**Kick-off: 1.5 kW AC servo motor**

Builders and repairers of small machine tools order motors singly from our web shop and fit them themselves. They need an AC servo motor with a built-in position encoder for our 220 V amplifier. We plan 30,000 a year.

**Ratings.** 7.16 N m continuous at 2000 rpm in air of 40 °C, 21.5 N m peak and 3000 rpm at most. The amplifier gives 8.3 A continuous and 24.9 A peak, rms. The encoder reports 17 bits a turn over an RS-485 pair, on 5 V. No holding brake is wanted.

**Shaft load.** 490 N across the shaft at the middle of the key, and 98 N inward along it. Bearings should last 20,000 h at 2000 rpm.

**Fits existing machines:**
- 130 mm square flange, 110 h7 pilot 6 mm high
- four M8 socket cap screws on a 145 mm circle, put in from behind
- shaft 22 h6, 55 mm out, 47 mm of it usable, with an 8 x 7 x 36 key and an M6 thread in its end
- MS3102A20-18P power and 20-29P encoder receptacles, on one side

**Room and mass.** At most 185 mm behind the mounting face, and 125 mm from the shaft's axis on the receptacles' side without plugs. The other three sides stay within the flange's square. At most 8.5 kg.

**Surroundings.** Coolant spray and dust: IP65 with plugs fitted. Electrical spacings follow UL 1004-1.

**Returns.** Marked shaft ends and dead encoders cost us most. The shaft must survive parcel handling unmarked. A repair shop must be able to change the encoder without drawing the rotor or aligning optics.

**Money and means.** Factory cost should stay under 150 USD. We are a motor maker with our own press and winding shops. There is no budget for new winding machines, and those we have can only turn the thing being wound. Final assembly is by hand, with fixtures.

The designer's answer:

**1. What the ratings ask of the metal**

- Power: 7.16 N m x 209 rad/s = 1500 W.
- The bearings' centres can stand 98.5 mm apart. The 490 N acts 37 mm in front of the mounting face and 147 mm from the rear bearing, so the front bearing carries 490 x 147 / 98.5 = 731 N and the rear one 241 N.
- The worst torque is 21.5 N m, from magnets to key and from stator to flange.

**2. Short coils, because length is scarce**

A distributed winding could be turned on our winders and put into the slots by hand. With four poles, each coil would span about 74 mm of arc. I expect its ends to stand at least 15 mm further out at each end. That makes about 197 mm behind the face, against 185 allowed, and the handwork costs money.

I choose twelve teeth, each with its own coil, and ten poles. The coils stand under 9 mm beyond the stack. With a 74 mm bore and a 60 mm stack, the rated torque needs 7.16 / (2π x 0.037² x 0.060) = 14 kPa of shear in the gap, and the peak 42 kPa.

**3. A stator that opens for finished coils**

Our winders can't reach into a closed slot. Twelve separate teeth would solve that, but their errors would add up in a running gap of only 0.7 mm. So the teeth form one star, joined at the bore by bridges 0.6 mm thick, with slots open outward. Wound bobbins slide on, and a ring yoke is pressed over the teeth's dovetails.

- Both are M400-50A sheet, 0.5 mm, 120 sheets each. They interlock in the die, so no welding or riveting is paid for.
- Each PBT bobbin takes 58 turns of 0.95 mm wire. Two coils lie in series and two such paths in parallel, so a wire carries 4.15 A, or 5.9 A/mm².
- A coil holds 65 g of copper, about 0.25 ohm. The loss is 3 x 8.3² x 0.25 = 52 W cold, and about 70 W hot.
- A four-layer board links the 24 coil ends, which replaces hand-laid jumpers.

**4. Magnets on the surface, in two staggered rows**

Twelve teeth and ten poles cog every 6 degrees. Two rows set 3 degrees apart oppose each other's main ripple. One lamination serves both: its tab stands 1.5 degrees off a pole, and the second pack is turned over.

The twenty magnets are N48SH, with at least 1.36 T of remanence. N38SH would be cheaper, but with its 1.22 T a hot motor would give only about 7.0 N m continuous and 21 N m peak, both slightly short. The magnets are glued on. At 3000 rpm each pulls with 0.013 x 0.034 x 314² = 44 N on 535 mm² of glue, under 0.1 MPa. A glass band holds them if glue fails: 10 x 44 N / 2π on 0.3 x 30 mm² is 8 MPa, and such tape bears hundreds.

**5. An extruded housing, shrunk on**

At 1 degree, a die-cast housing 92 mm long would need 1.6 mm of draft on each side of its bore, all to be turned away. An extrusion has none, and brings the corner notches for the M8 heads and the screws' core holes with it. Aluminium also helps the 8.5 kg limit.

The yoke is 122.2 mm across and the bore 122. Aluminium outgrows steel by 0.0014 mm/K here, so the grip lasts to about 160 °C at nominal size. At 130 °C, with the wall taken at its thinnest 3 mm and friction at 0.1, it still holds about 180 N m at that size. A spring pin sets the stator's angle.

**6. Shaft and bearings**

The C45 shaft runs in a 6206 in front and a 6204 behind. I considered an angular-contact pair, but the 6206 suffices. With 731 N across and at most 150 N along, from the rear bearing's spring, its equivalent load is about 0.76 kN against a rating near 19.5 kN. That gives some 140,000 h at 2000 rpm.

The front bearing is clamped and locates the rotor. The rear one floats against a wave washer of 150 N, more than the 98 N inward load, so the rotor stays seated forward.

At peak torque, the 18 mm circle left under the keyway sees 19 MPa of shear. The key's side in the customer's hub, less its chamfer, sees 1955 N / (2.7 x 32 mm²) = 23 MPa.

**7. An encoder that changes as one unit**

A bare disc and reading head would be cheaper, but would have to be aligned on each motor, which the brief rules out for repair. So the encoder has its own two 6801 bearings. Its glass disc has 2048 lines, each divided into 64: 131,072 steps, or 17 bits.

One M4 screw fixes its hub to the shaft. A 0.3 mm spring-steel tether holds its base against turning, and gives way to misalignment.

**8. Keeping coolant out and earth connected**

- O-rings of 1.5 mm in seats 1.15 deep are squeezed by 23%. Gaskets go from 1 to 0.8 mm. A lip seal closes the shaft.
- The power box sits on bare metal, and serrated washers earth the receptacles' shells.
- AWG 16 leads and the encoder harness each have a loop, so that box and cap come off before anything is disconnected.
- A soft LDPE guard covers shaft and key in the parcel.

**How the pieces are made**

- Die-cast A380, then machined: both shields, encoder cap, power box, encoder base
- Extruded 6063-T6, bored and milled: housing
- Stamped: laminations, balance plates, bearing retainer, tether
- Turned: shaft (then milled and ground), encoder hub
- Moulded: bobbins, encoder cover, shaft guard
- Die-cut: cap and box gaskets, label
- Printed boards: connection ring, encoder board
- Bought: bearings, magnets, wire, pins, seals, receptacles, code disc, fasteners

**Assembly**

1. Seat the front bearing in its shield and screw on the retainer.
2. Press balance plates and core packs onto the shaft. Fit the circlip, magnets and band, balance the rotor, and press on the rear bearing.
3. Press the rotor into the front bearing and fit its circlip.
4. Pin, wind and tape the bobbins. Slide them onto the star, press on the yoke and solder the connection ring.
5. Put the spring pin and the rear dowel into the housing, heat it to 170 °C and slide it over the stator.
6. Fit the front O-ring. Guide the stator over the rotor on a fixture, against the magnets' pull. Tighten the front screws.
7. Fit wave washer, O-ring, rear shield and oil seal.
8. Connect earth and phases, and close the power box.
9. Mount the encoder, pull the rotor to its electrical zero with direct current, and store that angle through a test lead.
10. Plug in the harness. Fit cap, encoder receptacle, key, label and guard.

For repair, the cap's three screws, the harness plug, the centre screw and two tether screws free the encoder. The new one needs step 9 again.

**Check against the brief**

- Continuous torque: 8.3 A x 0.99 N m/A = 8.2 N m with warm magnets, and about 7.0 x 1.36 / 1.22 = 7.8 N m with hot ones, less perhaps 0.3 for the drag of seal, bearings and iron. That and the temperature at 40 °C are to be tested.
- Peak torque: to be tested. I estimate 21 x 1.36 / 1.22 = 23.4 N m at 24.9 A with hot magnets, and 24.5 N m warm. The test must also show that hot magnets keep their strength after the peak.
- 3000 rpm: met without load, at 0.99 / 3 x 314 x √3 = 179 V between lines, or 197 V with magnets a tenth stronger when cold, against 220 V. The torque left there is to be tested.
- Holding brake: none, as asked.
- Shaft load: met. Bending at the keyway's inner end is 490 N x 18 mm on the 18 mm circle, 15 MPa. With the 19 MPa of shear that makes 36 MPa, or 108 MPa tripled for the notch. C45 bears about 250 MPa in rotating bending.
- Bearing life: to be tested. Fatigue leaves ample room, but the sealed bearings' grease may end first. Its life must be worked out at the measured temperatures, for the encoder's 6801s too.
- 17 bits over RS-485, on 5 V: 2048 x 64 steps suffice, but the chips that divide the lines and drive the pair aren't in the model yet and must be added.
- Machine interfaces: met, with flange 130, pilot 110 h7 x 6, circle 145, shaft 22 h6 x 55 (47 usable), key 8 x 7 x 36, thread M6 and both receptacles on one side. The M8 heads have only about 0.2 mm beside them, so spring washers of head size fit and plain washers don't.
- Length: met, 167.5 mm of 185. Receptacles' side: met, 112.1 mm of 125. Other sides: met, 65 mm from the axis.
- Mass: met, 7.5 kg of 8.5.
- IP65: to be tested.
- UL 1004-1: to be tested. Coils stand 2.7 mm from the retainer's screw heads, against 2.4.
- Shaft in the parcel: to be tested.
- Encoder change: rotor and optics stay untouched, but the repair shop needs a direct-current supply and a means to store the angle. Both must still be provided.
- Winding machines: met, every coil is wound on a turning bobbin. Whether they manage 12 x 30,000 = 360,000 coils a year is to be worked out.
- 150 USD: not costed. Interlocked packs, the extruded housing and one bobbin for all teeth serve it.

Two weak spots remain. With the bore at the top of its tolerance, the housing's grip ends near 134 °C, so its hold at peak torque in a hot motor is to be tested. A yoke that gets that hot needs a tighter fit. The encoder may reach 80 to 97 °C, so its emitter and detector are 125 °C grades, and the chips still to be added must be too. The harness plug and socket are rated to only 85 °C, so a pair that stands 97 °C must still replace them.

Release waits for that pair, for both torques, measured on a hot motor, and for the cost and all else left open above.

design.py (build123d, millimetres) builds the pieces and their assembly, and ends with product, the parts list, where each made piece names the folder of its shop programs. Its other words: bodies: what moves as one, the first standing still; joins: how the copies of a body hold; joints: a tree, each at 0 in the pose drawn; holds_by: the pair that keeps a setting, or hand, or load; loose: taken away before the rest moves; flexible: thin and springy; cables: drawn only; order: each copy with the way it comes from, and how far; show: about six seconds of the product at work; stands: false if it is held, hung or bolted down; mounted: what a wall, door or bench holds; in_place: wound, tied or threaded where it sits; yearly: how many are made in a year; spec: the ratings, loads, sizes and flows of such a product; drives: what moves each axis; tools: tool points with their payload; tolerances: datums, sizes and fits that matter, by piece. Part 1 of 2:

FILE: design.py
"""AC servo motor: 130 mm flange, 1.5 kW, 7.16 N m at 2000 rpm, twelve coils, ten poles, optical encoder, no brake."""

from math import cos, radians, sin, tan

from build123d import *


# Stations (names that end in _z) run along the shaft from the mounting face, positive toward the tip.
# Across the shaft, the receptacles point to -X.

# Mounting sizes
frame = 130
body_len = 167.5
flange_t, flange_corner = 11.5, 15
mount_pcd, mount_hole = 145, 9  # for M8 socket cap screws on DIN 7980 spring washers
pilot_d, pilot_h = 110, 6  # h7
shaft_d, shaft_out, shaft_usable = 22, 55, 47  # h6
key_w, key_h, key_len, keyway_depth = 8, 7, 36, 4  # a DIN 6885 section, one size above that standard's for this shaft
tip_thread, tip_thread_depth = 6, 20
key_angle, key_fit = -55, 0.03  # keyway P9

# Shop allowances
draft, core_draft, pin_draft = 1, 2, 3
stock = 0.5
lead_in, edge_break = 0.5, 0.3
cast_wall, root_r = 4, 0.6
pitch = {2: 0.4, 2.5: 0.45, 3: 0.5, 4: 0.7, 6: 1}  # ISO metric coarse
clearance = {2: 2.4, 2.5: 2.9, 3: 3.4, 4: 4.5, 6: 6.6}
gasket_t, gasket_gap = 1, 0.8  # free and squeezed

# Housing
front_len, housing_len, rear_len = 18, 92, 10
housing_z, rear_z = -front_len, -front_len - housing_len
notch_tip, notch_root, notch_reach = 43.5, 44.5, 48.5
notch_tip_r, notch_root_r = 3, 2.5
groove_w, groove_pitch, groove_first, groove_depth, groove_r = 4, 5.5, 21.5, 3, 0.5
tie_pcd, tie_angle, tie_thread = 136, 56, 6
tie_tapped, port_d = 16, 5
dowel_d, dowel_len, dowel_seat, dowel_hole, blind_port = 6, 12, 8, 6.6, 5.6
raw_bore, front_bore, stator_bore = 120, 121, 122
o_ring_cord, o_ring_seat_d, o_ring_seat_depth = 1.5, 126.2, 1.15
spigot_play, spigot_bore = 0.02, 117.5  # the front spigot needs no play of its own, for the shrink fit opens its bore by 0.04
small_pocket, pocket_r = [(62.8, 13), (62.8, 31), (55.5, 31)], 1.2  # cored in the shields' corners
large_pocket = [(62.8, 13), (62.8, 42), (47, 43), (55.5, 31)]
seat_depth, seat_z, seat_w, seat_corner = 0.2, -65.5, 61.8, 5  # the box's seat, milled from groove to groove and left bare, so that it earths the box
pad_w, pad_r, gasket_play, foot_screw_tapped = 40.4, 3.2, 0.4, 5.3  # pocket for the box's gasket
window_z, window_len, window_w, window_r = -96, 18, 18, 4
earth_z, earth_y, earth_thread = -97, 13, 4

# Front shield
front_face = [(51.5, 6), (50.5, 4.5), (44.5, 4.5), (43.5, 3), (33, 3), (32, 4.5), (27.5, 4.5), (26.5, 6.5)]  # radius, station
seal_z = front_face[-1][1]
pilot_chamfer = 0.8
tie_sink_d, tie_sink = 11.8, 6.5
front_spigot, spigot_gap = 5, 18
ear_core_at, ear_core_d, ear_core_depth = (60.3, 47.3), 4.5, 6  # behind the flange
seal_d, seal_track = 42, 28
seal_w, seal_stop = 6, 40.5  # the opened circlip passes the stop
front_bearing = (30, 62, 16)  # 6206
front_bearing_z = -3.5
bearing_stop = 55
hub_d, rib_t, rib_z = 70, 3, -14
mouth_pcd, retainer_angle, retainer_mouth = 76, 60, 4.6  # the holes in the recess core the retainer's bosses
retainer_pcd, retainer_thread = 72, 4  # the screws' heads stand inside the end turns, with the spacing of UL 1004-1
retainer_lead, retainer_tapped = 6, 9.5
retainer_t, retainer_d, retainer_bore, retainer_nip = 2, 88, 55, 0.15
retainer_z = front_bearing_z - front_bearing[2]

# Rear shield, from the housing's rear face
tie_recess, tie_recess_from, tie_recess_r = 2.5, (29, 48), 8
cap_seat_h, edge_r = 14, 0.8
rear_spigot, tether_seat_h, tether_well_d, shaft_hole = 3.5, 17, 50, 17
rear_bearing = (20, 47, 14)  # 6204
rear_bearing_z, rear_hub_d, float_play = -103, 55, 0.02
wave_gap, wave_h, wave_t, wave_d, wave_bore = 2, 2.3, 0.7, 46, 40

# Encoder cap
cap_z = rear_z - cap_seat_h - gasket_gap
cap_len = body_len + cap_z
cap_d, cap_wall = 72, 2.5  # at the closed end
cap_rib_pitch, cap_rib_first, cap_ribs, cap_rib_d, cap_rib_w = 360 / 28, -135, 22, 75.6, 3.4
skirt_d, skirt_h, cap_flange_d = 84, 7, 90
skirt_bore, cap_play, gasket_land = 77, 0.3, 3
skirt_depth = tether_seat_h - cap_seat_h - gasket_gap  # its shoulder stops on the pilot and sets the gasket's squeeze
ear_pcd, ear_d, ear_t, ear_relief = 87, 9.6, 3.7, 7.4
ear_offset = 10  # the far ear stands off its third, so that the cap goes on one way only
block_w, block_face = 42, 51
block_wall, block_rib, block_rib_y, block_tapped = 5.5, 7.8, 11.8, 5
signal_z = -148

# Power box and receptacles: MIL-DTL-5015 box mount, shell size 20
power_z = -88
foot_len, foot_w, foot_t, foot_r = 42, 54, 3.5, 3
box_w, box_h, box_r = 39, 25, 3
box_wall, box_boss_d, box_boss_len = 2.3, 6.6, 12
box_pad_w, box_pad_out, gusset_w, gusset_h, gusset_out = 15, 21.5, 10, 5.5, 24
box_screw_x, box_screw_y = 12, 23
plate_w, plate_t, plate_r, plate_holes = 38, 3, 4, 29.4
plate_edge, shell_blend, plate_washer = 0.5, 1.2, (3.2, 6, 0.4)
panel_hole = 30
shell_d, shell_pitch, shell_len, shell_bore, shell_nose = 31.75, 25.4 / 18, 18.5, 28, 30  # 1 1/4-18 UNEF
insert_h, barrel_d, barrel_len, cup_len, cup_wall = 2.5, 28.5, 6, 4, 0.4
sleeve_len, sleeve_t = 7, 0.3  # over the phases' solder cups
power_pin, signal_pin = (2.4, 15.5), (1.6, 11.5)  # diameter, tip above the plate: contact sizes 12 and 16
power_pin_ring, signal_pin_rings = 6.8, (9.4, 4.4)
label_len, label_w, label_t, label_z = 28.5, 53.5, 0.15, -48.5

# Laminations: the die joins them into packs
sheet_t, sheets = 0.5, 120
interlock_d, interlock_h, interlock_fit = 2, 0.25, 0.02
stack_len, stack_z = sheet_t * sheets, -31
stack_end_z = stack_z - stack_len

# Stator: a star of teeth takes the wound bobbins from outside, and is then pressed into a ring yoke
teeth, air_bore = 12, 74
shrink_fit = 0.2  # housing put on at 170 C; it stays tight up to 160 C
tooth_w, shoe_back, bridge_len, bridge_t, yoke_flat = 11, 39.5, 2.5, 0.6, 54
dovetail_neck, dovetail_head, dovetail_h, star_fit, punch_r = 6, 6.6, 1.5, 0.02, 0.3
tooth_lock_pcd, yoke_lock_pcd = 96, 116
pin_d, pin_len, pin_sunk, key_pin_z = 5, 5, 0.2, -80  # it clocks the stator as the housing goes on
pin_notch_w, pin_notch_at = 5.1, 58.6
bobbin_wall, bobbin_back, bobbin_cap, bobbin_draft = 0.9, 1.2, 1.5, 0.5
bobbin_play, bobbin_end_play = 0.05, 0.25
bobbin_r = bobbin_wall / 2  # inside corners; the wire's own radius clears it
bobbin_mouth = bobbin_r + bobbin_wall
bobbin_lips, lip_r = (6, 10), 2  # inner and outer lip over the stack
turns, wire_d, coil_gap = 58, 0.95, 0.5
liner_t, liner_r, liner_play, liner_lap, liner_over = 0.2, 0.25, 0.05, 2.6, 4
terminal_at, terminal_d, terminal_len, terminal_sunk, terminal_hole = (55.8, 8.5), 1.5, 11, 4.8, 1.8
terminal_post_w, terminal_post_h, terminal_seat, wire_notch, wraps = 4, 6.5, 1.4, 1.6, 2  # the pin's knurl cuts into its seat
ring_d, ring_bore, ring_t = 117, 80, 1.6
lead_pads, lead_hole, lead_d = [(-45, -5.5), (-45, 0), (-45, 5.5)], 1.9, 2.1  # AWG 16 in ETFE
grommet_x, grommet_hole, loop_r, loop_offset, lug_room = -14.5, 2.5, 6.5, 3.4, (19, 8.4, 3)  # in the power box
star_pad = (45, 0)  # for testing the winding
ring_z = stack_end_z - bobbin_lips[1]

# Rotor
poles, magnet_rows, skew = 10, 2, 3
rotor_d, magnet_w, magnet_t, magnet_edge, nib_h = 72, 18, 4, 1.5, 1
row_len, magnet_seat = stack_len / magnet_rows, rotor_d / 2 - magnet_t
magnet_play, stop_gap = 0.3, 0.6  # a pack may be half a sheet short or long
magnet_len = row_len - magnet_play
band_t = 0.3
core_bore, core_fit, journal_fit = 36, 0.04, 0.01
tab_w, tab_depth, core_keyway = 5, 1.8, (5.1, 2)
vent_d, vent_pcd = 6, 50
balance_d, balance_t, balance_bore = 70, 3, 35.96
collar_d, rear_shoulder, neck_d, stub_d, stub_len, stub_play = 39, 26, 16, 8, 12, 0.02
stub_thread, stub_thread_depth = 4, 11
front_clip, core_clip, clip_play, clip_land = (28.6, 1.5, 3.5), (34, 1.75, 4), 0.1, 3  # groove, thickness, width: DIN 471 for 30 and 36

# Encoder, from the tether's rear face
tether_t, tether_bore, tether_pcd, tether_ear, tether_slot = 0.3, 19, 60, 7, 16
leaf_w, leaf_span, leaf_slit, leaf_root, tether_corner = 1.1, 30, 1.2, 0.5, 3
encoder_z = rear_z - tether_seat_h - tether_t
base_d, base_h, base_wall = 50, 17.5, 2.2
base_foot, base_foot_pcd, base_foot_d, base_floor = 1.5, 35, 6.5, 4
small_bearing, small_bearing_h, base_hub_d, base_stop = (12, 21, 5), 2.5, 26, 18.5  # 6801
shim_t, shim_d = 0.2, 20.9  # between the outer rings
post_pcd, post_d, post_angle, glue_gap = 44.6, 5, 30, 0.02
hub_from, hub_collar, hub_flange_d, hub_web, hub_edge = 0.7, 14.5, 22, 3.3, 0.3
disc_d, disc_bore, disc_t, disc_h, disc_play, track_r = 38, 14, 1, 14.8, 0.04, 16.5
board_t, board_bore, emitter_pins, emitter_pin_hole = 1.6, 10, [(-21, -1.27), (-21, 1.27)], 0.8
emitter_peg, board_hole = 3, 2.5  # the board can be shifted 0.25 each way
cover_h, cover_wall, cover_skirt, cover_play, cover_boss_d, plug_window = 6.4, 1.4, 3.5, 0.2, 5.6, 13
cover_r, shut_off = cover_wall / 2, 5  # inside corners, and the lean of the window's sides, where the mould shuts on itself
socket_x, socket_size, plug_size, plug_pitch = 19, (4.05, 10.75, 4.25), (5.7, 7.5, 2.8), 1.25  # JST GH
board_top = base_h + board_t

# Shaft guard
guard_collar_d, guard_cone_d, guard_cone_h, guard_len, guard_end, guard_ridge = 39, 31, 3, 46.5, 1.5, 15
guard_wall, guard_draft, guard_play, guard_grip, guard_rib = 0.8, 0.5, 0.15, 0.2, 0.8

DOWN = (Align.CENTER, Align.CENTER, Align.MAX)
UP = (Align.CENTER, Align.CENTER, Align.MIN)


def polar(r, angle):
    return r * cos(radians(angle)), r * sin(radians(angle))


def circle_of(pcd, count, first=0):
    return [polar(pcd / 2, first + k * 360 / count) for k in range(count)]


def grid_of(x, y):
    return [(x, y), (-x, y), (-x, -y), (x, -y)]


def lean(height, angle=draft):
    return height * tan(radians(angle))


def ring_section(points, rounded=(), radius=1):
    """A section (radius, height) to revolve about Z, with the listed corners rounded."""
    with BuildSketch(Plane.XZ, mode=Mode.PRIVATE) as section:
        with BuildLine():
            Polyline(*points, close=True)
        make_face()
        if rounded:
            fillet([v for v in section.vertices() if any(abs(v.X - x) + abs(v.Y - y) < 1e-6 for x, y in rounded)], radius)
    return section.sketch


def outline_corners():
    """The body's section, corner by corner with its radius: a square with four notches for the mounting bolts."""
    half = frame / 2
    quarter = [(half, notch_tip, notch_tip_r), (notch_reach, notch_root, notch_root_r), (notch_root, notch_reach, notch_root_r), (notch_tip, half, notch_tip_r)]
    return [(x * c - y * s, x * s + y * c, r) for c, s in ((1, 0), (0, 1), (-1, 0), (0, -1)) for x, y, r in quarter]


def body_outline(inset=0):
    corners = outline_corners()
    with BuildSketch(mode=Mode.PRIVATE) as outline:
        Polygon(*[(x, y) for x, y, _ in corners], align=None)
        for radius in (notch_tip_r, notch_root_r):
            fillet([v for v in outline.vertices() if any(r == radius and abs(v.X - x) + abs(v.Y - y) < 1e-6 for x, y, r in corners)], radius)
        if inset:
            offset(amount=-inset)
    return outline.sketch


def corner_pockets(beside_screws, between_screws):
    """Eight pockets that core a shield's corners from the joint face, outside the O-ring."""
    with BuildSketch(mode=Mode.PRIVATE) as pair:
        Polygon(*between_screws, align=None)
        Polygon(*[(x, -y) for x, y in beside_screws[::-1]], align=None)
        fillet(pair.vertices(), pocket_r)
    with BuildSketch(mode=Mode.PRIVATE) as pockets:
        with PolarLocations(0, 4):
            add(pair.sketch)
    return pockets.sketch


def cap_seat_outline(grow=0, flange_d=cap_flange_d):
    """The face on which the cap stands: flange, receptacle block and three ears."""
    with BuildSketch(mode=Mode.PRIVATE) as outline:
        Circle(flange_d / 2 + grow)
        with Locations((-block_face / 2, 0)):
            Rectangle(block_face + 2 * grow, block_w + 2 * (lean(cap_len) + grow))
        with Locations(*ear_holes):
            Circle(ear_d / 2 + grow)
    return outline.sketch


def drill_point(d):
    return d / 2 / tan(radians(70))


def blind_hole(d, depth, core, floor):
    """From z = 0 down: d across to depth, the drilled core to floor, then the drill's point."""
    with BuildPart(mode=Mode.PRIVATE) as hole:
        revolve(ring_section([(0, 0), (d / 2, 0), (d / 2, -depth), (core / 2, -depth), (core / 2, -floor), (0, -floor - drill_point(core))]), Axis.Z)
    return hole.part


def tapped_hole(d, depth):
    return blind_hole(d, depth, d - pitch[d], depth + 3 * pitch[d])


def reamed_hole(d, depth):
    return blind_hole(d, depth, d - 0.2, depth + 1)


def cone_pin(d, depth, angle=pin_draft):
    """A core pin, d across at z = 0, that tapers downward."""
    with BuildPart(mode=Mode.PRIVATE) as pin:
        Cone(d / 2 - lean(depth, angle), d / 2, depth, align=DOWN)
    return pin.part


def facing_down(x, y, z):
    return Location((x, y, z), (180, 0, 0))


def level_face(part, z):
    """The largest flat face at that height."""
    return part.faces().filter_by(Plane.XY).filter_by_position(Axis.Z, z - 0.01, z + 0.01).sort_by(SortBy.AREA)[-1]


mount_holes = circle_of(mount_pcd, 4, 45)
tie_holes = circle_of(tie_pcd, 4, tie_angle)
spare_ports = circle_of(tie_pcd, 4, 90 - tie_angle)
dowel_at = spare_ports[0]
retainer_holes, retainer_mouths = circle_of(retainer_pcd, 3, retainer_angle), circle_of(mouth_pcd, 3, retainer_angle)
rear_tie_holes = [(x, -y) for x, y in tie_holes]
rear_spare_ports = [(x, -y) for x, y in spare_ports]
ear_holes = [polar(ear_pcd / 2, ear_offset), *circle_of(ear_pcd, 3)[1:]]
tether_holes = circle_of(tether_pcd, 2)
foot_holes = circle_of(base_foot_pcd, 2, 90)
post_holes = circle_of(post_pcd, 6, post_angle)
cover_posts, board_posts = post_holes[::2], post_holes[1::2]
receptacle_holes = grid_of(plate_holes / 2, plate_holes / 2)
box_holes = grid_of(box_screw_x, box_screw_y)
terminals = [(terminal_at[0], side * terminal_at[1]) for side in (-1, 1)]
terminal_holes = [(x * c - y * s, x * s + y * c) for c, s in circle_of(2, teeth) for x, y in terminals]
tooth_locks, yoke_locks, rotor_locks = circle_of(tooth_lock_pcd, teeth), circle_of(yoke_lock_pcd, teeth // 2, 360 / teeth), circle_of(vent_pcd, poles // 2, 180 / poles)
pad_x = frame / 2 - seat_depth - gasket_gap


def front_shield_casting():
    """A380 die casting, parted at the mounting face, with stock on the faces that are turned."""
    hub_end, spigot_end = retainer_z - stock, housing_z - front_spigot - stock
    web, floor = front_face[3][1] - cast_wall, 1 - cast_wall
    hub_root, room_root = hub_d / 2 + lean(web - hub_end, core_draft), spigot_bore / 2 - lean(floor - spigot_end, 1.5)
    seat_r, seal_r, stop_r = front_bearing[1] / 2 - stock, seal_d / 2 - stock, seal_stop / 2 - stock
    with BuildPart() as casting:
        with BuildSketch(Plane.XY.offset(stock)):
            RectangleRounded(frame, frame, flange_corner)
        extrude(amount=-flange_t - stock, taper=draft)
        extrude(Plane.XY.offset(-flange_t) * body_outline(lean(flange_t + stock)), amount=housing_z + flange_t - stock, taper=draft)
        with Locations((0, 0, housing_z - stock)):
            Cone(front_bore / 2 + stock, front_bore / 2 + stock + lean(front_spigot, core_draft), front_spigot, align=DOWN)
        pilot_r = pilot_d / 2 + stock
        revolve(ring_section([(0, stock), (pilot_r + lean(pilot_h, core_draft), stock), (pilot_r, pilot_h), *front_face, (0, seal_z)], front_face, 0.6), Axis.Z)

        # Room behind the flange, and the cored seats of seal and bearing
        roots = [(hub_root, web), (pilot_d / 2 - 9, web), (pilot_d / 2 - cast_wall, floor), (room_root, floor)]
        revolve(ring_section([(hub_d / 2, hub_end), *roots, (spigot_bore / 2, spigot_end), (hub_d / 2, spigot_end)], roots, 1.5), Axis.Z, mode=Mode.SUBTRACT)
        revolve(ring_section([(0, seal_z), (seal_r, seal_z), (seal_r - 0.4, seal_z - seal_w + stock), (stop_r, seal_z - seal_w + stock), (stop_r - 0.1, front_bearing_z + 2), (bearing_stop / 2 - 0.2, front_bearing_z + 2),
                              (bearing_stop / 2, front_bearing_z - stock), (seat_r - 0.4, front_bearing_z - stock), (seat_r + 0.1, hub_end), (hub_d / 2, hub_end), (hub_d / 2, spigot_end), (0, spigot_end)]), Axis.Z, mode=Mode.SUBTRACT)

        # Retainer bosses and ribs
        with BuildSketch(Plane.XY.offset(hub_end)):
            with PolarLocations((retainer_pcd + mouth_pcd) / 4, 3, retainer_angle):
                SlotCenterToCenter((mouth_pcd - retainer_pcd) / 2, 2 * retainer_thread)
        extrude(amount=web - hub_end + 0.5, taper=-core_draft)
        fillet(casting.edges(Select.NEW), root_r)
        with BuildSketch(Plane.XY.offset(rib_z)):
            with PolarLocations((hub_d + spigot_bore) / 4, 6, 30):
                Rectangle((spigot_bore - hub_d) / 2 + 2, rib_t - 0.6)
        extrude(amount=web - rib_z + 0.3, taper=-core_draft)
        fillet(casting.edges(Select.NEW), root_r)

        # The room reaches into the four corners, through gaps in the spigot
        for reach, width, height in ((front_bore / 2 + 3, spigot_gap + 2, front_spigot), (front_bore / 2, spigot_gap, floor - spigot_end - 1.5)):
            with BuildSketch(Plane.XY.offset(spigot_end)):
                with PolarLocations(reach - 5, 4, 45):
                    RectangleRounded(10, width, 3)
            extrude(amount=height, taper=core_draft, mode=Mode.SUBTRACT)

        # Cored holes and pockets
        with Locations(*[facing_down(x, y, -flange_t) for x, y in grid_of(*ear_core_at) + grid_of(*ear_core_at[::-1])]):
            add(cone_pin(ear_core_d, ear_core_depth), mode=Mode.SUBTRACT)
        extrude(Plane.XY.offset(housing_z - stock) * corner_pockets(small_pocket, large_pocket), amount=front_len - cast_wall + 1, dir=(0, 0, 1), taper=core_draft, mode=Mode.SUBTRACT)
        with Locations(*[facing_down(x, y, -flange_t) for x, y in mount_holes]):
            add(cone_pin(mount_hole - 0.4, flange_t + stock, core_draft), mode=Mode.SUBTRACT)
        with Locations(*[(x, y, stock) for x, y in tie_holes]):
            add(cone_pin(tie_sink_d, tie_sink + stock), mode=Mode.SUBTRACT)
        with Locations(*[(x, y, web + cast_wall) for x, y in retainer_mouths]):
            add(cone_pin(retainer_mouth, retainer_lead, core_draft), mode=Mode.SUBTRACT)
        with Locations(*[facing_down(x, y, housing_z - stock) for x, y in tie_holes]):
            add(cone_pin(clearance[tie_thread] - 0.6, front_len - tie_sink + stock, core_draft), mode=Mode.SUBTRACT)
    return casting.part


def make_front_shield():
    spigot_r, spigot_end, seat_r, far = front_bore / 2, housing_z - front_spigot, front_bearing[1] / 2, frame
    hub_end = retainer_z + retainer_nip
    with BuildPart() as shield:
        add(front_shield_casting())

        # Mounting face and pilot
        revolve(ring_section([(pilot_d / 2, 0), (far, 0), (far, pilot_h), (pilot_d / 2 - pilot_chamfer, pilot_h), (pilot_d / 2, pilot_h - pilot_chamfer)]), Axis.Z, mode=Mode.SUBTRACT)

        # Spigot, hub face, bearing seat and seal seat
        revolve(ring_section([(far, housing_z), (spigot_r, housing_z), (spigot_r, spigot_end + lead_in), (spigot_r - lead_in, spigot_end), (spigot_bore / 2 - 1, spigot_end),
                              (spigot_bore / 2 - 1, spigot_end - 1), (far, spigot_end - 1)]), Axis.Z, mode=Mode.SUBTRACT)
        revolve(ring_section([(0, seal_z), (seal_d / 2 + lead_in, seal_z), (seal_d / 2, seal_z - lead_in), (seal_d / 2, seal_z - seal_w), (seal_stop / 2, seal_z - seal_w), (seal_stop / 2, front_bearing_z),
                              (seat_r, front_bearing_z), (seat_r, hub_end + lead_in), (seat_r + lead_in, hub_end), (retainer_d / 2, hub_end), (retainer_d / 2, spigot_end), (0, spigot_end)]), Axis.Z, mode=Mode.SUBTRACT)

        with Locations(*mount_holes):
            Hole(mount_hole / 2, front_len)
        with Locations(*tie_holes):
            Hole(clearance[tie_thread] / 2, front_len + 1)
        with Locations(*[facing_down(x, y, hub_end) for x, y in retainer_holes]):
            add(tapped_hole(retainer_thread, retainer_tapped), mode=Mode.SUBTRACT)

        # Broken edges: the mounting face with its holes, and the rim of the joint face
        mounting_face, joint_face = level_face(shield.part, 0), level_face(shield.part, housing_z)
        chamfer([edge for edge in mounting_face.edges() if edge.distance_to((0, 0, 0)) > pilot_d / 2 + lead_in] + joint_face.outer_wire().edges(), edge_break)
    return shield.part


def housing_section():
    """The extruded section: two bands of three grooves on each side, of two on the receptacles' side, and eight ports."""
    with BuildSketch(mode=Mode.PRIVATE) as section:
        add(body_outline())
        for side in (0, 90, 180, 270):
            places = [way * (groove_first + groove_w / 2 + k * groove_pitch) for way in (1, -1) for k in range(side == 180, 3)]
            with Locations(Rot(0, 0, side)):
                with Locations(*[(frame / 2, y) for y in places]):
                    RectangleRounded(2 * groove_depth, groove_w, groove_r, mode=Mode.SUBTRACT)
        Circle(raw_bore / 2, mode=Mode.SUBTRACT)
        with Locations(*tie_holes, *spare_ports):
            Circle(port_d / 2, mode=Mode.SUBTRACT)
    return section.sketch


def make_housing():
    """Its front face lies at z = 0, its rear face below."""
    step, seat_r, end = stack_z - housing_z, o_ring_seat_d / 2, -housing_len
    with BuildPart() as housing:
        # The outer edges of both ends are broken; the grooves end square against the shields
        extrude(body_outline(), amount=end)
        chamfer(housing.edges().filter_by(Plane.XY), edge_break)
        extrude(housing_section(), amount=end, mode=Mode.INTERSECT)

        # Bore with the stator's shoulder and an O-ring seat at each end
        revolve(ring_section([(0, 0), (seat_r, 0), (seat_r, -o_ring_seat_depth), (front_bore / 2 + 0.3, -o_ring_seat_depth), (front_bore / 2, -o_ring_seat_depth - 0.3), (front_bore / 2, step), (stator_bore / 2, step),
                              (stator_bore / 2, end + o_ring_seat_depth + 0.3), (stator_bore / 2 + 0.3, end + o_ring_seat_depth), (seat_r, end + o_ring_seat_depth), (seat_r, end), (0, end)]), Axis.Z, mode=Mode.SUBTRACT)
        with Locations(*[(x, y, 0) for x, y in tie_holes], *[facing_down(x, y, end) for x, y in tie_holes]):
            Cylinder(tie_thread / 2, tie_tapped, align=DOWN, mode=Mode.SUBTRACT)
        with Locations(facing_down(*dowel_at, end)):
            add(reamed_hole(dowel_d, dowel_seat), mode=Mode.SUBTRACT)

        # The power box's seat runs out at the rear end
        pad = Plane((-pad_x, 0, -housing_z), x_dir=(0, 0, 1), z_dir=(-1, 0, 0))
        with BuildSketch(pad.offset(gasket_gap)):
            with Locations((seat_z, 0)):
                RectangleRounded(seat_z - rear_z + seat_corner, seat_w, seat_corner, align=(Align.MAX, Align.CENTER))
        extrude(amount=seat_depth, mode=Mode.SUBTRACT)

        # Under the box: the gasket's pocket, the leads' window, holes for earth screw and stator pin
        with BuildSketch(pad):
            with Locations((power_z, 0)):
                RectangleRounded(pad_w, pad_w, pad_r)
        extrude(amount=gasket_gap, mode=Mode.SUBTRACT)
        with BuildSketch(pad):
            with Locations((window_z, 0)):
                RectangleRounded(window_len, window_w, window_r)
            with Locations((earth_z, earth_y)):
                Circle(earth_thread / 2)
            with Locations((key_pin_z, 0)):
                Circle(pin_d / 2)
        extrude(amount=-12, mode=Mode.SUBTRACT)

        # The box's screws stand outside the gasket, so their holes are blind
        with Locations(*[pad.location * Pos(power_z + x, y, gasket_gap) for x, y in box_holes]):
            add(tapped_hole(3, foot_screw_tapped), mode=Mode.SUBTRACT)
    return housing.part


rear_floor = rear_z - rear_bearing_z + rear_bearing[2] + wave_gap
rear_hub_end = rear_z - rear_bearing_z
ear_tapped, tether_tapped = 7, 7


def rear_shield_casting():
    """A380 die casting, parted at the face that meets the housing; +Z points to the encoder."""
    web, step = rear_len - 3.5, cap_seat_h - cast_wall
    hub_end, spigot_end = rear_hub_end - stock, -rear_spigot - stock
    seat_r, pilot_r = rear_bearing[1] / 2 - stock, (skirt_bore - cap_play) / 2 + stock
    with BuildPart() as casting:
        extrude(Plane.XY.offset(-stock) * body_outline(0.1), amount=rear_len + stock, taper=draft)
        fillet(casting.edges().group_by(Axis.Z)[-1], edge_r)
        with BuildSketch(Plane.XY.offset(rear_len - tie_recess)):
            with PolarLocations(0, 4):
                with Locations((tie_recess_from[0] + 20, -tie_recess_from[1] - 20)):
                    RectangleRounded(40, 40, tie_recess_r)
        extrude(amount=tie_recess, taper=-8, mode=Mode.SUBTRACT)
        extrude(Plane.XY.offset(rear_len) * cap_seat_outline(0.4), amount=cap_seat_h + stock - rear_len, taper=pin_draft)
        with Locations((0, 0, cap_seat_h + stock)):
            Cone(pilot_r + 0.2, pilot_r, tether_seat_h - cap_seat_h, align=UP)
        with Locations((0, 0, -stock)):
            Cone(stator_bore / 2 + stock, stator_bore / 2 + stock + 0.2, rear_spigot, align=DOWN)
        with Locations((0, 0, -stock)):
            Cone(rear_hub_d / 2, rear_hub_d / 2 + 0.2, -stock - hub_end, align=DOWN)

        # Room for the connection ring, the bearing pocket and the well under the encoder
        top = tether_seat_h - cast_wall
        roots = [(rear_hub_d / 2 + 0.7, top), (pilot_r - cast_wall - 1, top), (skirt_d / 2 - 3, web), (spigot_bore / 2 - 0.4, web)]
        revolve(ring_section([(rear_hub_d / 2, hub_end), *roots, (spigot_bore / 2, spigot_end), (spigot_bore / 2, hub_end)], roots, 1.5), Axis.Z, mode=Mode.SUBTRACT)
        with BuildSketch(Plane.XY.offset(web - 1)):
            with Locations((-block_face + cast_wall + 7, 0)):
                RectangleRounded(14, block_w - 2 * cast_wall, 2)
        extrude(amount=step - web + 1, taper=5, mode=Mode.SUBTRACT)
        well = rear_floor + cast_wall
        revolve(ring_section([(0, hub_end), (seat_r + 0.1, hub_end), (seat_r - 0.4, rear_floor - stock), (wave_bore / 2 - 2, rear_floor - stock), (wave_bore / 2 - 2.5, rear_floor + 0.5), (shaft_hole / 2 + 0.2, rear_floor + 0.5), (shaft_hole / 2, well),
                              (tether_well_d / 2 - 0.4, well), (tether_well_d / 2, tether_seat_h + stock), (0, tether_seat_h + stock)]), Axis.Z, mode=Mode.SUBTRACT)

        # Bosses for the cap's and the tether's screws, and ribs
        with BuildSketch(Plane.XY.offset(2)):
            with Locations(*ear_holes):
                Circle(3.5)
        extrude(amount=rear_len - 2, taper=-pin_draft)
        fillet(casting.edges(Select.NEW), root_r)
        with BuildSketch(Plane.XY.offset(5)):
            with Locations(*tether_holes):
                Circle(3.2)
        extrude(amount=top - 4.5, taper=-pin_draft)
        fillet(casting.edges(Select.NEW), root_r)
        with BuildPart(mode=Mode.PRIVATE) as ribs:
            with BuildSketch(Plane.XY.offset(1)):
                with PolarLocations((rear_hub_d + spigot_bore) / 4, 6, 30):
                    Rectangle((spigot_bore - rear_hub_d) / 2 + 2, rib_t - 0.6)
            extrude(amount=top, taper=-core_draft)
            revolve(ring_section([(r, z + 1) for r, z in roots[1:]] + [(frame / 2, web + 1), (frame / 2, top + 1)]), Axis.Z, mode=Mode.SUBTRACT)
        add(ribs.part)
        fillet(casting.edges(Select.NEW), root_r)

        extrude(Plane.XY.offset(-stock) * corner_pockets(small_pocket, small_pocket), amount=web - 0.5, dir=(0, 0, 1), taper=core_draft, mode=Mode.SUBTRACT)
        with Locations(*[facing_down(x, y, -stock) for x, y in rear_tie_holes]):
            add(cone_pin(clearance[tie_thread] - 0.6, rear_len - tie_recess + stock), mode=Mode.SUBTRACT)

        # Of these four only the first takes the dowel, so the shield goes on one way
        for k, (x, y) in enumerate(rear_spare_ports):
            with Locations(facing_down(x, y, -stock)):
                add(cone_pin(blind_port if k else dowel_hole, web + stock), mode=Mode.SUBTRACT)
    return casting.part


def make_rear_shield():
    spigot_r, seat_r, pilot_r, far = (stator_bore - spigot_play) / 2, (rear_bearing[1] + float_play) / 2, (skirt_bore - cap_play) / 2, frame
    with BuildPart() as shield:
        add(rear_shield_casting())

        # Spigot and bearing pocket
        revolve(ring_section([(far, 0), (spigot_r, 0), (spigot_r, lead_in - rear_spigot), (spigot_r - lead_in, -rear_spigot), (spigot_bore / 2 - 1, -rear_spigot),
                              (spigot_bore / 2 - 1, -rear_spigot - 1), (far, -rear_spigot - 1)]), Axis.Z, mode=Mode.SUBTRACT)
        revolve(ring_section([(0, rear_floor), (seat_r, rear_floor), (seat_r, rear_hub_end + lead_in), (seat_r + lead_in, rear_hub_end), (rear_hub_d / 2 + 1, rear_hub_end),
                              (rear_hub_d / 2 + 1, rear_hub_end - 1), (0, rear_hub_end - 1)]), Axis.Z, mode=Mode.SUBTRACT)

        # The cap's seat and pilot, and the tether's seat
        revolve(ring_section([(far, cap_seat_h), (pilot_r, cap_seat_h), (pilot_r, tether_seat_h - lead_in), (pilot_r - lead_in, tether_seat_h), (0, tether_seat_h),
                              (0, tether_seat_h + 1), (far, tether_seat_h + 1)]), Axis.Z, mode=Mode.SUBTRACT)

        with Locations(*rear_tie_holes):
            Hole(clearance[tie_thread] / 2, rear_len)
        with Locations(*[(x, y, cap_seat_h) for x, y in ear_holes]):
            add(tapped_hole(3, ear_tapped), mode=Mode.SUBTRACT)
        with Locations(*[(x, y, tether_seat_h) for x, y in tether_holes]):
            add(tapped_hole(3, tether_tapped), mode=Mode.SUBTRACT)
    return shield.part


signal_h = cap_z - signal_z
block_plane = Plane((-block_face, 0, signal_h), x_dir=(0, 0, 1), z_dir=(-1, 0, 0))


def cap_room():
    """The hollow of the cap, as its core forms it."""
    depth, inner_draft = cap_len - cap_wall + stock, 1.5
    flare = lean(depth, inner_draft)
    with BuildPart(mode=Mode.PRIVATE) as room:
        with BuildSketch(Plane.XY.offset(-stock)) as mouth:
            Circle(cap_d / 2 - cap_wall + flare - 0.3)
            reach = block_face - block_wall + flare
            with Locations((-reach / 2, 0)):
                RectangleRounded(reach, block_w - 2 * cap_wall + 2 * flare - 0.6, 2)
        extrude(amount=depth, taper=inner_draft)
        fillet(room.edges().group_by(Axis.Z)[-1], 0.6)

        # Two ribs keep the receptacle's screw holes blind
        with BuildSketch(Plane.XY.offset(-stock)):
            with Locations(*[(-block_face, side * (block_rib_y + block_rib)) for side in (1, -1)]):
                RectangleRounded(2 * block_rib, 2 * block_rib, 1)
        extrude(amount=depth, taper=-draft, mode=Mode.SUBTRACT)
        with Locations((0, 0, -stock)):
            Cone(skirt_bore / 2 + 0.1, skirt_bore / 2 - 0.1, skirt_depth + stock, align=UP)
    return room.part


def encoder_cap_casting():
    """A380 die casting, parted at its mouth; a slide forms the receptacle's hole."""
    height = cap_len + stock
    flare = lean(height)
    with BuildPart() as casting:
        with BuildSketch(Plane.XY.offset(-stock)):
            Circle(cap_d / 2 + flare)
            reach = block_face + 0.2 + flare
            with Locations((-reach / 2, 0)):
                Rectangle(reach, block_w + 2 * flare)
        extrude(amount=height, taper=draft)
        with BuildSketch(Plane.XY.offset(skirt_h - 1)):
            with PolarLocations(cap_rib_d / 2 + lean(cap_len - skirt_h) - 2.25, cap_ribs, cap_rib_first, cap_ribs * cap_rib_pitch):
                SlotOverall(4.5, cap_rib_w)
        extrude(amount=cap_len - skirt_h + 1, taper=draft)
        fillet(casting.edges(Select.NEW), root_r)
        with Locations((0, 0, -stock)):
            Cone(skirt_d / 2, skirt_d / 2 - lean(skirt_h, pin_draft), skirt_h + stock, align=UP)
            Cone(cap_flange_d / 2, cap_flange_d / 2 - lean(ear_t, pin_draft), ear_t + stock, align=UP)
        with Locations(*[(x, y, -stock) for x, y in ear_holes]):
            Cone(ear_d / 2, ear_d / 2 - lean(ear_t, pin_draft), ear_t + stock, align=UP)
        with Locations(*[(x, y, skirt_h) for x, y in ear_holes]):
            add(cone_pin(ear_relief, skirt_h - ear_t, 5), mode=Mode.SUBTRACT)
        add(cap_room(), mode=Mode.SUBTRACT)
        with Locations(block_plane.offset(1.5).location):
            add(cone_pin(panel_hole + 0.7, block_wall + 2), mode=Mode.SUBTRACT)
    return casting.part


def make_encoder_cap():
    with BuildPart() as cap:
        add(encoder_cap_casting())
        split(bisect_by=Plane.XY, keep=Keep.TOP)
        split(bisect_by=block_plane, keep=Keep.BOTTOM)
        mouth, seat = level_face(cap.part, 0), cap.faces().sort_by(Axis.X)[0]
        chamfer(mouth.outer_wire().edges() + seat.outer_wire().edges(), edge_break)
        with Locations(*ear_holes):
            Hole(clearance[3] / 2, ear_t)
        with Locations(*[block_plane.location * Pos(x, y) for x, y in receptacle_holes]):
            add(tapped_hole(3, block_tapped), mode=Mode.SUBTRACT)
    return cap.part


box_tapped = 7


def box_room():
    """The hollow of the power box, round the bosses of the receptacle's screws."""
    with BuildPart(mode=Mode.PRIVATE) as room:
        with BuildSketch(Plane.XY.offset(-stock)):
            RectangleRounded(box_w - 2 * box_wall + 0.2, box_w - 2 * box_wall + 0.2, 2)
        extrude(amount=box_h - plate_t + stock, taper=core_draft)
        with BuildSketch(Plane.XY.offset(box_h - box_boss_len)):
            with Locations(*grid_of(plate_holes / 2 + 1, plate_holes / 2 + 1)):
                RectangleRounded(box_boss_d + 2, box_boss_d + 2, box_boss_d / 2)
        extrude(amount=box_boss_len, taper=-pin_draft, mode=Mode.SUBTRACT)
    return room.part


def power_box_casting():
    """A380 die casting, parted at its foot; X runs along the motor."""
    rise = box_h + stock - foot_t
    with BuildPart() as casting:
        with BuildSketch(Plane.XY.offset(-stock)):
            RectangleRounded(foot_len, foot_w, foot_r)
        extrude(amount=foot_t + stock, taper=pin_draft)
        fillet(casting.edges().group_by(Axis.Z)[-1], edge_r)
        with BuildSketch(Plane.XY.offset(foot_t)) as tower:
            RectangleRounded(box_w, box_w, box_r)
            RectangleRounded(box_pad_w + 2 * lean(rise), 2 * box_pad_out, 0.6)
            fillet([v for v in tower.vertices() if abs(abs(v.Y) - box_w / 2) < 1e-6 and abs(v.X) < box_screw_x], 1.2)
        extrude(amount=rise, taper=draft)
        fillet(casting.faces().filter_by(Plane.XY).sort_by(Axis.Z)[1].inner_wires()[0].edges(), root_r)
        with BuildSketch(Plane.YZ):
            Polygon((-gusset_out, foot_t), (gusset_out, foot_t), (box_pad_out - 0.3, foot_t + gusset_h), (0.3 - box_pad_out, foot_t + gusset_h), align=None)
        extrude(amount=gusset_w / 2, both=True)
        add(box_room(), mode=Mode.SUBTRACT)
        with Locations((0, 0, box_h + stock)):
            add(cone_pin(panel_hole + 0.4, plate_t + stock, 5), mode=Mode.SUBTRACT)
    return casting.part


def make_power_box():
    with BuildPart() as box:
        add(power_box_casting())
        split(bisect_by=Plane.XY, keep=Keep.TOP)
        split(bisect_by=Plane.XY.offset(box_h), keep=Keep.BOTTOM)
        with Locations(*box_holes):
            Hole(clearance[3] / 2, foot_t)
        with Locations(*[(x, y, box_h) for x, y in receptacle_holes]):
            add(tapped_hole(3, box_tapped), mode=Mode.SUBTRACT)
    return box.part


shoulder_z = shaft_out - shaft_usable
journal_z = seal_z - seal_w - 0.3
collar_z, core_seat_z = retainer_z - retainer_t - 2, stack_z + balance_t
core_end_z = stack_end_z - balance_t
core_clip_z = core_end_z - stop_gap - core_clip[1] - clip_play
seat_end_z = core_clip_z - clip_land
neck_z, stub_z = rear_bearing_z - rear_bearing[2] - 1, encoder_z - hub_from
shaft_end_z = stub_z - stub_len

# Diameter, front station, rear station
shaft_steps = [
    (shaft_d, shaft_out, shoulder_z),
    (seal_track, shoulder_z, journal_z),
    (front_bearing[0] + journal_fit, journal_z, retainer_z),
    (core_bore, retainer_z, collar_z),
    (collar_d, collar_z, core_seat_z),
    (core_bore + core_fit, core_seat_z, seat_end_z),
    (rear_shoulder, seat_end_z, rear_bearing_z),
    (rear_bearing[0] + journal_fit, rear_bearing_z, neck_z),
    (neck_d, neck_z, stub_z),
    (stub_d - stub_play, stub_z, shaft_end_z),
]


def shaft_contour(steps=shaft_steps):
    """Radius and station from tip to tail, each step with a lead-in on the edge that looks away from the collar."""
    points = []
    for d, front, rear in steps:
        r = d / 2
        points += [(r - lead_in, front), (r, front - lead_in)] if front > collar_z else [(r, front)]
        points += [(r, rear + lead_in), (r - lead_in, rear)] if rear < core_seat_z else [(r, rear)]
    return points


def make_shaft():
    with BuildPart() as shaft:
        revolve(ring_section([(0, shaft_out), *shaft_contour(), (0, shaft_end_z)]), Axis.Z)

        # Grooves for the circlips
        for station, (groove_d, thickness, _) in ((front_bearing_z, front_clip), (core_clip_z, core_clip)):
            with BuildSketch(Plane.XY.offset(station)):
                Circle(groove_d)
                Circle(groove_d / 2, mode=Mode.SUBTRACT)
            extrude(amount=thickness + clip_play, mode=Mode.SUBTRACT)

        # Output keyway, open at the tip, and the keyway for the laminations' tabs
        with BuildSketch(Plane.YZ.offset(shaft_d / 2 - keyway_depth)):
            with Locations((0, shaft_out)):
                SlotOverall(2 * key_len, key_w - key_fit, rotation=90)
        extrude(amount=keyway_depth, mode=Mode.SUBTRACT)
        with BuildSketch(Plane.YZ.offset(core_bore / 2 - core_keyway[1])):
            with Locations((0, core_end_z)):
                SlotOverall(2 * (core_seat_z - core_end_z - 0.3), core_keyway[0], rotation=90)
        extrude(amount=core_keyway[1] + 1, mode=Mode.SUBTRACT)

        with Locations((0, 0, shaft_out)):
            add(tapped_hole(tip_thread, tip_thread_depth), mode=Mode.SUBTRACT)
        with Locations(facing_down(0, 0, shaft_end_z)):
            add(tapped_hole(stub_thread, stub_thread_depth), mode=Mode.SUBTRACT)
    return shaft.part


half_slot = 180 / teeth


def rounded_polygon(corners, radius):
    with BuildSketch(mode=Mode.PRIVATE) as outline:
        Polygon(*corners, align=None)
        fillet(outline.vertices(), radius)
    return outline.sketch


def lamination(section, interlocks):
    """Each interlock is sheared half through: its peg is pressed into the pit of the sheet before."""
    with BuildPart() as sheet:
        extrude(section, amount=sheet_t)
        with Locations(*interlocks):
            Cylinder((interlock_d - interlock_fit) / 2, interlock_h, align=UP, mode=Mode.SUBTRACT)
        with Locations(*[(x, y, sheet_t) for x, y in interlocks]):
            Cylinder(interlock_d / 2, interlock_h, align=UP)
    return sheet.part


def end_lamination(section, interlocks):
    """The first sheet of a pack is pierced instead, which parts it from the pack before."""
    with BuildPart() as sheet:
        extrude(section, amount=sheet_t)
        with Locations(*interlocks):
            Hole((interlock_d - interlock_fit) / 2)
    return sheet.part


def stator_slot():
    """Corners of the slot between the tooth on +X and the next. A bridge closes it at the bore; it is open outward."""
    u, v = polar(1, half_slot)
    floor, side = air_bore / 2 + bridge_t, bridge_len / 2
    flank = [(floor * u + side * v, floor * v - side * u), (shoe_back, tooth_w / 2), (yoke_flat + 2 * dovetail_h, tooth_w / 2)]
    c, s = polar(1, 2 * half_slot)
    return [*flank, *[(x * c + y * s, x * s - y * c) for x, y in flank[::-1]]]


def joint_outline():
    """Where star and yoke meet: twelve flats, each with a dovetail."""
    head = yoke_flat + dovetail_h
    flat = [(yoke_flat, -yoke_flat * tan(radians(half_slot))), (yoke_flat, -dovetail_neck / 2), (head, -dovetail_head / 2), (head, dovetail_head / 2), (yoke_flat, dovetail_neck / 2)]
    return [(x * c - y * s, x * s + y * c) for c, s in circle_of(2, teeth) for x, y in flat]


def star_outline():
    """Larger than the yoke's opening all round, so that the dovetails' flanks are tight too."""
    with BuildSketch(mode=Mode.PRIVATE) as outline:
        add(rounded_polygon(joint_outline(), punch_r))
        offset(amount=star_fit / 2)
    return outline.sketch


def stator_section():
    slot = rounded_polygon(stator_slot(), punch_r)
    with BuildSketch(mode=Mode.PRIVATE) as section:
        add(star_outline())
        Circle(air_bore / 2, mode=Mode.SUBTRACT)
        with PolarLocations(0, teeth):
            add(slot, mode=Mode.SUBTRACT)
    return section.sketch


def make_stator_lamination():
    return lamination(stator_section(), tooth_locks)


def make_stator_end_lamination():
    return end_lamination(stator_section(), tooth_locks)


def yoke_section():
    with BuildSketch(mode=Mode.PRIVATE) as section:
        Circle((stator_bore + shrink_fit) / 2)
        add(rounded_polygon(joint_outline(), punch_r), mode=Mode.SUBTRACT)
        with Locations((-pin_notch_at - pin_len / 2, 0)):
            RectangleRounded(pin_len, pin_notch_w, punch_r, mode=Mode.SUBTRACT)
    return section.sketch


def make_yoke_lamination():
    return lamination(yoke_section(), yoke_locks)


def make_yoke_end_lamination():
    return end_lamination(yoke_section(), yoke_locks)


bobbin_in, bobbin_out = shoe_back + bobbin_play, yoke_flat - bobbin_play
coil_in, coil_out = bobbin_in + bobbin_wall, bobbin_out - bobbin_back
bobbin_core, core_len = tooth_w / 2 + bobbin_play + bobbin_wall, stack_len + 2 * bobbin_cap
rebate_x = bobbin_out - liner_t - liner_play
post_top, ring_seat = stack_len / 2 + terminal_post_h, stack_len / 2 + bobbin_lips[1]


def slot_half(x, gap=coil_gap):
    """Half the width that a tooth's winding may take at that distance from the axis."""
    return x * tan(radians(half_slot)) - gap


def tooth_passage():
    """Its ends stand back, so that its round corners leave the tooth's square ones their end play."""
    with BuildPart(mode=Mode.PRIVATE) as passage:
        with BuildSketch(Plane.YZ.offset(bobbin_in)):
            RectangleRounded(tooth_w + 2 * bobbin_play, stack_len + 2 * bobbin_end_play + bobbin_r, bobbin_r)
        extrude(amount=bobbin_out - bobbin_in, taper=-bobbin_draft)
    return passage.part


def bobbin_spool():
    """Core and lips. Both lips thin toward their edges, for the side slides."""
    inner_edge, outer_half = coil_in - lean(slot_half(coil_in), bobbin_draft), slot_half(coil_out)
    inner = [(bobbin_in, slot_half(bobbin_in)), (inner_edge, slot_half(inner_edge)), (coil_in, 0)]
    outer = [(bobbin_out, outer_half), (coil_out + lean(outer_half, bobbin_draft), outer_half), (coil_out, 0)]
    with BuildPart(mode=Mode.PRIVATE) as spool:
        with BuildSketch(Plane.YZ.offset(bobbin_in)):
            RectangleRounded(2 * bobbin_core, core_len, bobbin_cap)
        extrude(amount=bobbin_out - bobbin_in)
        for corners, height in zip((inner, outer), bobbin_lips):
            with BuildPart(mode=Mode.PRIVATE) as lip:
                with BuildSketch():
                    Polygon(*corners, *[(x, -y) for x, y in corners[1::-1]], align=None)
                extrude(amount=stack_len / 2 + height, both=True)
                fillet([edge for edge in lip.edges().filter_by(Plane.XY) if edge.length < bobbin_back], lip_r)
            add(lip.part)
            fillet(spool.edges(Select.NEW), bobbin_r)
    return spool.part


def make_bobbin():
    """One closed spool, so no joint lies open to the tooth. X points outward along the tooth, +Z to the connection ring."""
    with BuildPart() as bobbin:
        add(bobbin_spool())

        # Rebates for the liners
        with Locations(*[(bobbin_out, side * slot_half(coil_out)) for side in (1, -1)]):
            Box(2 * (bobbin_out - rebate_x), 2 * (liner_lap + liner_play), 2 * ring_seat, mode=Mode.SUBTRACT)

        # Posts for the terminal pins, and a notch through which each end of the wire reaches its pin
        foot = stack_len / 2 + bobbin_end_play
        with BuildSketch(Plane.YZ.offset(bobbin_out)):
            with Locations(*[(y, (foot + post_top) / 2) for _, y in terminals]):
                RectangleRounded(terminal_post_w, post_top - foot, lead_in)
        extrude(amount=2 * (terminal_at[0] - bobbin_out), taper=bobbin_draft)
        with Locations(*[(x, y, post_top) for x, y in terminals]):
            Hole(terminal_seat / 2, terminal_sunk)
        with Locations(*[(bobbin_out, y, post_top) for _, y in terminals]):
            Box(3 * bobbin_back, wire_notch, bobbin_lips[1], align=UP, mode=Mode.SUBTRACT)

        # The passage's round mouth keeps the wall even, and leads the tooth in
        add(tooth_passage(), mode=Mode.SUBTRACT)
        fillet(bobbin.faces().sort_by(Axis.X)[0].inner_wires()[0].edges(), bobbin_mouth)
    return bobbin.part

def make_terminal_pin():
    """The knurl on its foot is drawn plain"""
    with BuildPart() as pin:
        Cylinder(terminal_d / 2, terminal_len, align=UP)
        chamfer(pin.edges().filter_by(GeomType.CIRCLE), lead_in, lead_in / 2, reference=pin.faces().filter_by(GeomType.CYLINDER)[0])
    return pin.part


def make_coil():
    """Layer-wound on the turning bobbin, all twelve in the same sense, each end wrapped round its pin; drawn as one mass"""
    with BuildPart() as coil:
        for x in (coil_in, coil_out):
            build = slot_half(x) - bobbin_core
            with BuildSketch(Plane.YZ.offset(x)):
                RectangleRounded(2 * (bobbin_core + build), core_len + 2 * build, bobbin_cap + build)
        loft(ruled=True)
        with BuildSketch(Plane.YZ.offset(coil_in)):
            RectangleRounded(2 * bobbin_core, core_len, bobbin_cap)
        extrude(amount=coil_out - coil_in, mode=Mode.SUBTRACT)
        fillet([edge for face in coil.faces().filter_by(Plane.YZ) for edge in face.inner_wires()[0].edges()], bobbin_r)
        with BuildSketch(Plane.YZ.offset(coil_out)):
            with Locations(*[(y, post_top + 0.6 * wire_d) for _, y in terminals]):
                Circle(wire_d / 2)
        extrude(amount=terminal_at[0] - coil_out)
        with Locations(*[(x, y, post_top) for x, y in terminals]):
            Cylinder(terminal_d / 2 + wire_d, wraps * wire_d, align=UP)
            Cylinder(terminal_d / 2, wraps * wire_d, align=UP, mode=Mode.SUBTRACT)
    return coil.part


def make_slot_liner():
    """Adhesive tape along a coil's side, folded round both lips of the wound bobbin: two layers part the phases, and the way to bare iron is over 3 mm."""
    gap = (liner_play + liner_t / 2) / cos(radians(half_slot))
    inner, outer = bobbin_in - liner_t / 2, rebate_x + liner_t / 2
    corners = [(inner, slot_half(bobbin_in) - liner_lap), (inner, slot_half(inner, gap)), (outer, slot_half(outer, gap)), (outer, slot_half(coil_out) - liner_lap)]
    with BuildPart() as liner:
        with BuildSketch():
            with BuildLine():
                FilletPolyline(*corners, radius=liner_r + liner_t / 2)
            trace(line_width=liner_t)
        extrude(amount=stack_len / 2 + liner_over, both=True)
    return liner.part


def make_connection_ring():
    """Four-layer board that links the coils into a star with two parallel paths. It lies on the bobbins' outer lips, and their pins locate and hold it."""
    with BuildPart() as ring:
        with BuildSketch():
            Circle(ring_d / 2)
            Circle(ring_bore / 2, mode=Mode.SUBTRACT)
            with Locations(*terminal_holes):
                Circle(terminal_hole / 2, mode=Mode.SUBTRACT)
            with Locations(*lead_pads, star_pad):
                Circle(lead_hole / 2, mode=Mode.SUBTRACT)
        extrude(amount=ring_t)
    return ring.part


def rotor_section():
    """The tab stands half the skew off a pole, so that the second row, turned over, is staggered."""
    with BuildSketch(mode=Mode.PRIVATE) as section:
        RegularPolygon(magnet_seat + nib_h, poles, major_radius=False, rotation=180 / poles)
        with PolarLocations(magnet_seat + nib_h, poles):
            Rectangle(2 * nib_h, magnet_w + 0.1, mode=Mode.SUBTRACT)
        with PolarLocations(vent_pcd / 2, poles):
            Circle(vent_d / 2, mode=Mode.SUBTRACT)
        Circle(core_bore / 2, mode=Mode.SUBTRACT)
        with PolarLocations(core_bore / 2, 1, skew / 2):
            RectangleRounded(2 * tab_depth, tab_w, 0.3)
    return section.sketch


def make_rotor_lamination():
    return lamination(rotor_section(), rotor_locks)


def make_rotor_end_lamination():
    return end_lamination(rotor_section(), rotor_locks)


def make_magnet():
    with BuildPart() as magnet:
        with BuildSketch():
            with BuildLine():
                Polyline((magnet_edge, magnet_w / 2), (0, magnet_w / 2), (0, -magnet_w / 2), (magnet_edge, -magnet_w / 2))
                ThreePointArc((magnet_edge, -magnet_w / 2), (magnet_t, 0), (magnet_edge, magnet_w / 2))
            make_face()
        extrude(amount=magnet_len)
    return magnet.part


def make_magnet_band():
    with BuildPart() as band:
        with BuildSketch():
            Circle(rotor_d / 2 + band_t)
            Circle(rotor_d / 2, mode=Mode.SUBTRACT)
        extrude(amount=stack_len)
    return band.part


def make_balance_plate():
    with BuildPart() as plate:
        Cylinder(balance_d / 2, balance_t, align=UP)
        Hole(balance_bore / 2)
        chamfer(plate.edges().filter_by(GeomType.CIRCLE).group_by(Axis.Z)[-1].sort_by(SortBy.RADIUS)[0], lead_in)
    return plate.part


def retainer_section():
    with BuildSketch(mode=Mode.PRIVATE) as section:
        Circle(retainer_d / 2)
        Circle(retainer_bore / 2, mode=Mode.SUBTRACT)
        with Locations(*retainer_holes):
            Circle(clearance[retainer_thread] / 2, mode=Mode.SUBTRACT)
    return section.sketch


def make_bearing_retainer():
    with BuildPart() as retainer:
        extrude(retainer_section(), amount=retainer_t)
    return retainer.part


def tether_section():
    """A stiff plate with a leaf along each side. The encoder stands on the middles of two leaves, the ears on those of the other two:
    each pair bends across itself, with 150 N/mm, and carries torque along itself."""
    inside = base_foot_pcd - leaf_w
    with BuildSketch(mode=Mode.PRIVATE) as slits:
        with PolarLocations((inside - leaf_slit) / 2, 4):
            SlotOverall(leaf_span, leaf_slit, rotation=90)
        with Locations(*foot_holes):
            Circle(base_foot_d / 2 + leaf_slit)
        Rectangle(inside, inside, mode=Mode.INTERSECT)
    with BuildSketch(mode=Mode.PRIVATE) as section:
        RectangleRounded(base_foot_pcd + leaf_w, base_foot_pcd + leaf_w, tether_corner)
        add(slits.sketch, mode=Mode.SUBTRACT)
        with Locations(*foot_holes):
            Circle(base_foot_d / 2)
        with PolarLocations((tether_pcd + base_foot_pcd) / 4, 2):
            Rectangle((tether_pcd - base_foot_pcd) / 2, base_foot_d)
        fillet([v for v in section.vertices() if min(abs(v.X), abs(v.Y)) < base_foot_d and max(abs(v.X), abs(v.Y)) < base_foot_pcd / 2 + leaf_w], leaf_root)
        for side in (0, 180):
            with BuildLine(mode=Mode.PRIVATE) as swing:
                CenterArc((0, 0), tether_pcd / 2, side - tether_slot / 2, tether_slot)
            SlotArc(swing.edge(), tether_ear)
            SlotArc(swing.edge(), clearance[3], mode=Mode.SUBTRACT)
        Circle(tether_bore / 2, mode=Mode.SUBTRACT)
        with Locations(*foot_holes):
            Circle(clearance[2.5] / 2, mode=Mode.SUBTRACT)
    return section.sketch


def make_encoder_tether():
    with BuildPart() as tether:
        extrude(tether_section(), amount=tether_t)
    return tether.part


base_hub_h = small_bearing_h + 2 * small_bearing[2] + shim_t
foot_tapped, post_tapped = 5.5, 5


def encoder_base_casting():
    """A380 die casting, parted at the floor's front face: bearing hub, dust wall, three posts for the board's screws and three for the cover's."""
    top, r, seat_r = base_h + stock, base_d / 2, small_bearing[1] / 2 - 0.3
    roots = [(r - base_wall - 0.6, base_floor), (base_hub_d / 2 + 0.4, base_floor)]
    with BuildPart() as casting:
        revolve(ring_section([(base_stop / 2 - 0.1, base_foot), (r, base_foot), (r - lean(top), top), (r - base_wall, top), *roots, (base_hub_d / 2, base_hub_h), (seat_r, base_hub_h),
                              (seat_r - 0.4, small_bearing_h + 0.3), (base_stop / 2, small_bearing_h + 0.3)], roots, 1), Axis.Z)
        with BuildSketch(Plane.XY.offset(top)):
            with Locations(*post_holes):
                Circle(post_d / 2 - 0.4)
        extrude(amount=base_floor - top - 0.5, taper=-core_draft)
        fillet(casting.edges(Select.NEW), root_r)
        with Locations(*[(x, y, base_foot) for x, y in foot_holes]):
            add(cone_pin(base_foot_d + 0.4, base_foot + stock, 5))
            Cone(base_foot_d / 2, base_foot_d / 2 - 0.4, 8, align=UP)
    return casting.part


def make_encoder_base():
    seat_r = (small_bearing[1] + glue_gap) / 2
    with BuildPart() as base:
        add(encoder_base_casting())
        split(bisect_by=Plane.XY, keep=Keep.TOP)
        split(bisect_by=Plane.XY.offset(base_h), keep=Keep.BOTTOM)
        revolve(ring_section([(0, small_bearing_h), (seat_r, small_bearing_h), (seat_r, base_hub_h - lead_in), (seat_r + lead_in, base_hub_h), (0, base_hub_h)]), Axis.Z, mode=Mode.SUBTRACT)
        with Locations(*[(x, y, base_h) for x, y in post_holes]):
            add(tapped_hole(2, post_tapped), mode=Mode.SUBTRACT)
        with Locations(*[facing_down(x, y, 0) for x, y in foot_holes]):
            add(tapped_hole(2.5, foot_tapped), mode=Mode.SUBTRACT)
        with Locations((-track_r, 0)):
            Hole((emitter_peg + 0.1) / 2, base_floor)
    return base.part


def make_bearing_shim():
    """It parts the outer rings, so that the inner rings can be pushed together and bonded without play."""
    with BuildPart() as shim:
        Cylinder(shim_d / 2, shim_t, align=UP)
        Hole(base_stop / 2)
    return shim.part


hub_floor = hub_from + stub_len + 0.5
hub_top = hub_floor + hub_web


def make_encoder_hub():
    r, pilot_r, bore_r, edge = (small_bearing[0] - glue_gap) / 2, (disc_bore - disc_play) / 2, stub_d / 2, hub_edge
    with BuildPart() as hub:
        revolve(ring_section([(bore_r + edge, hub_from), (r - edge, hub_from), (r, hub_from + edge), (r, base_hub_h), (hub_collar / 2, base_hub_h), (hub_collar / 2, base_hub_h + 0.6), (hub_flange_d / 2, base_hub_h + 0.6),
                              (hub_flange_d / 2, disc_h), (pilot_r, disc_h), (pilot_r, hub_top - edge), (pilot_r - edge, hub_top), (clearance[stub_thread] / 2, hub_top),
                              (clearance[stub_thread] / 2, hub_floor), (bore_r, hub_floor), (bore_r, hub_from + edge)]), Axis.Z)
    return hub.part


def make_code_disc():
    with BuildPart() as disc:
        Cylinder(disc_d / 2, disc_t, align=UP)
        Hole(disc_bore / 2)
    return disc.part


def make_emitter():
    """Infrared LED with its lens in a holder; its two pins rise past the disc to the board."""
    with BuildPart() as emitter:
        with Locations((-track_r - 1.3, 0, base_floor)):
            Box(6.4, 7, 7, align=UP)
        with Locations((-track_r, 0, base_floor)):
            Cylinder(emitter_peg / 2, 2, align=DOWN)
            Cylinder(1.9, disc_h - base_floor - 1, align=UP)
        with Locations(*[(x, y, base_floor + 2) for x, y in emitter_pins]):
            Cylinder(0.3, board_top - base_floor - 1.2, align=UP)
    return emitter.part


def make_encoder_board():
    with BuildPart() as board:
        with BuildSketch():
            Circle(base_d / 2)
            Circle(board_bore / 2, mode=Mode.SUBTRACT)
            with Locations(*post_holes):
                Circle(board_hole / 2, mode=Mode.SUBTRACT)
            with Locations(*emitter_pins):
                Circle(emitter_pin_hole / 2, mode=Mode.SUBTRACT)
        extrude(amount=board_t)
    return board.part


def make_detector():
    with BuildPart() as detector:
        Box(3, 3, 1.1, align=DOWN)
    return detector.part


def make_harness_socket():
    """Side-entry socket with its mouth toward +X and a keyway in its roof."""
    with BuildPart() as socket:
        Box(*socket_size, align=UP)
        with Locations((socket_size[0] / 2, 0, 0.6)):
            Box(6.4, plug_size[1] - 0.04, plug_size[2], align=UP, mode=Mode.SUBTRACT)
            Box(6.4, 2, plug_size[2] + 0.4, align=UP, mode=Mode.SUBTRACT)
    return socket.part


def make_harness_plug():
    with BuildPart() as plug:
        Box(*plug_size, align=(Align.MIN, Align.CENTER, Align.MIN))
        Box(plug_size[0], 1.9, plug_size[2] + 0.35, align=(Align.MIN, Align.CENTER, Align.MIN))
    return plug.part


def cover_room():
    """The hollow of the encoder's cover, round its bosses and the sleeve over the centre screw. The corners under the roof and beside the bosses are round."""
    depth = cover_h - cover_wall
    with BuildPart(mode=Mode.PRIVATE) as room:
        with Locations((0, 0, -cover_skirt)):
            Cone(base_d / 2 + cover_play + lean(depth + cover_skirt), base_d / 2 + cover_play, depth + cover_skirt, align=UP)
        with BuildSketch():
            Circle(board_bore / 2 + 1.1)
            with PolarLocations(post_pcd / 2 + cover_boss_d / 2, 3, post_angle):
                SlotOverall(2 * cover_boss_d - 0.8, cover_boss_d - 0.8)
        extrude(amount=depth, taper=-draft, mode=Mode.SUBTRACT)
        fillet(room.edges().filter_by_position(Axis.Z, depth / 4, cover_h), cover_r)
    return room.part
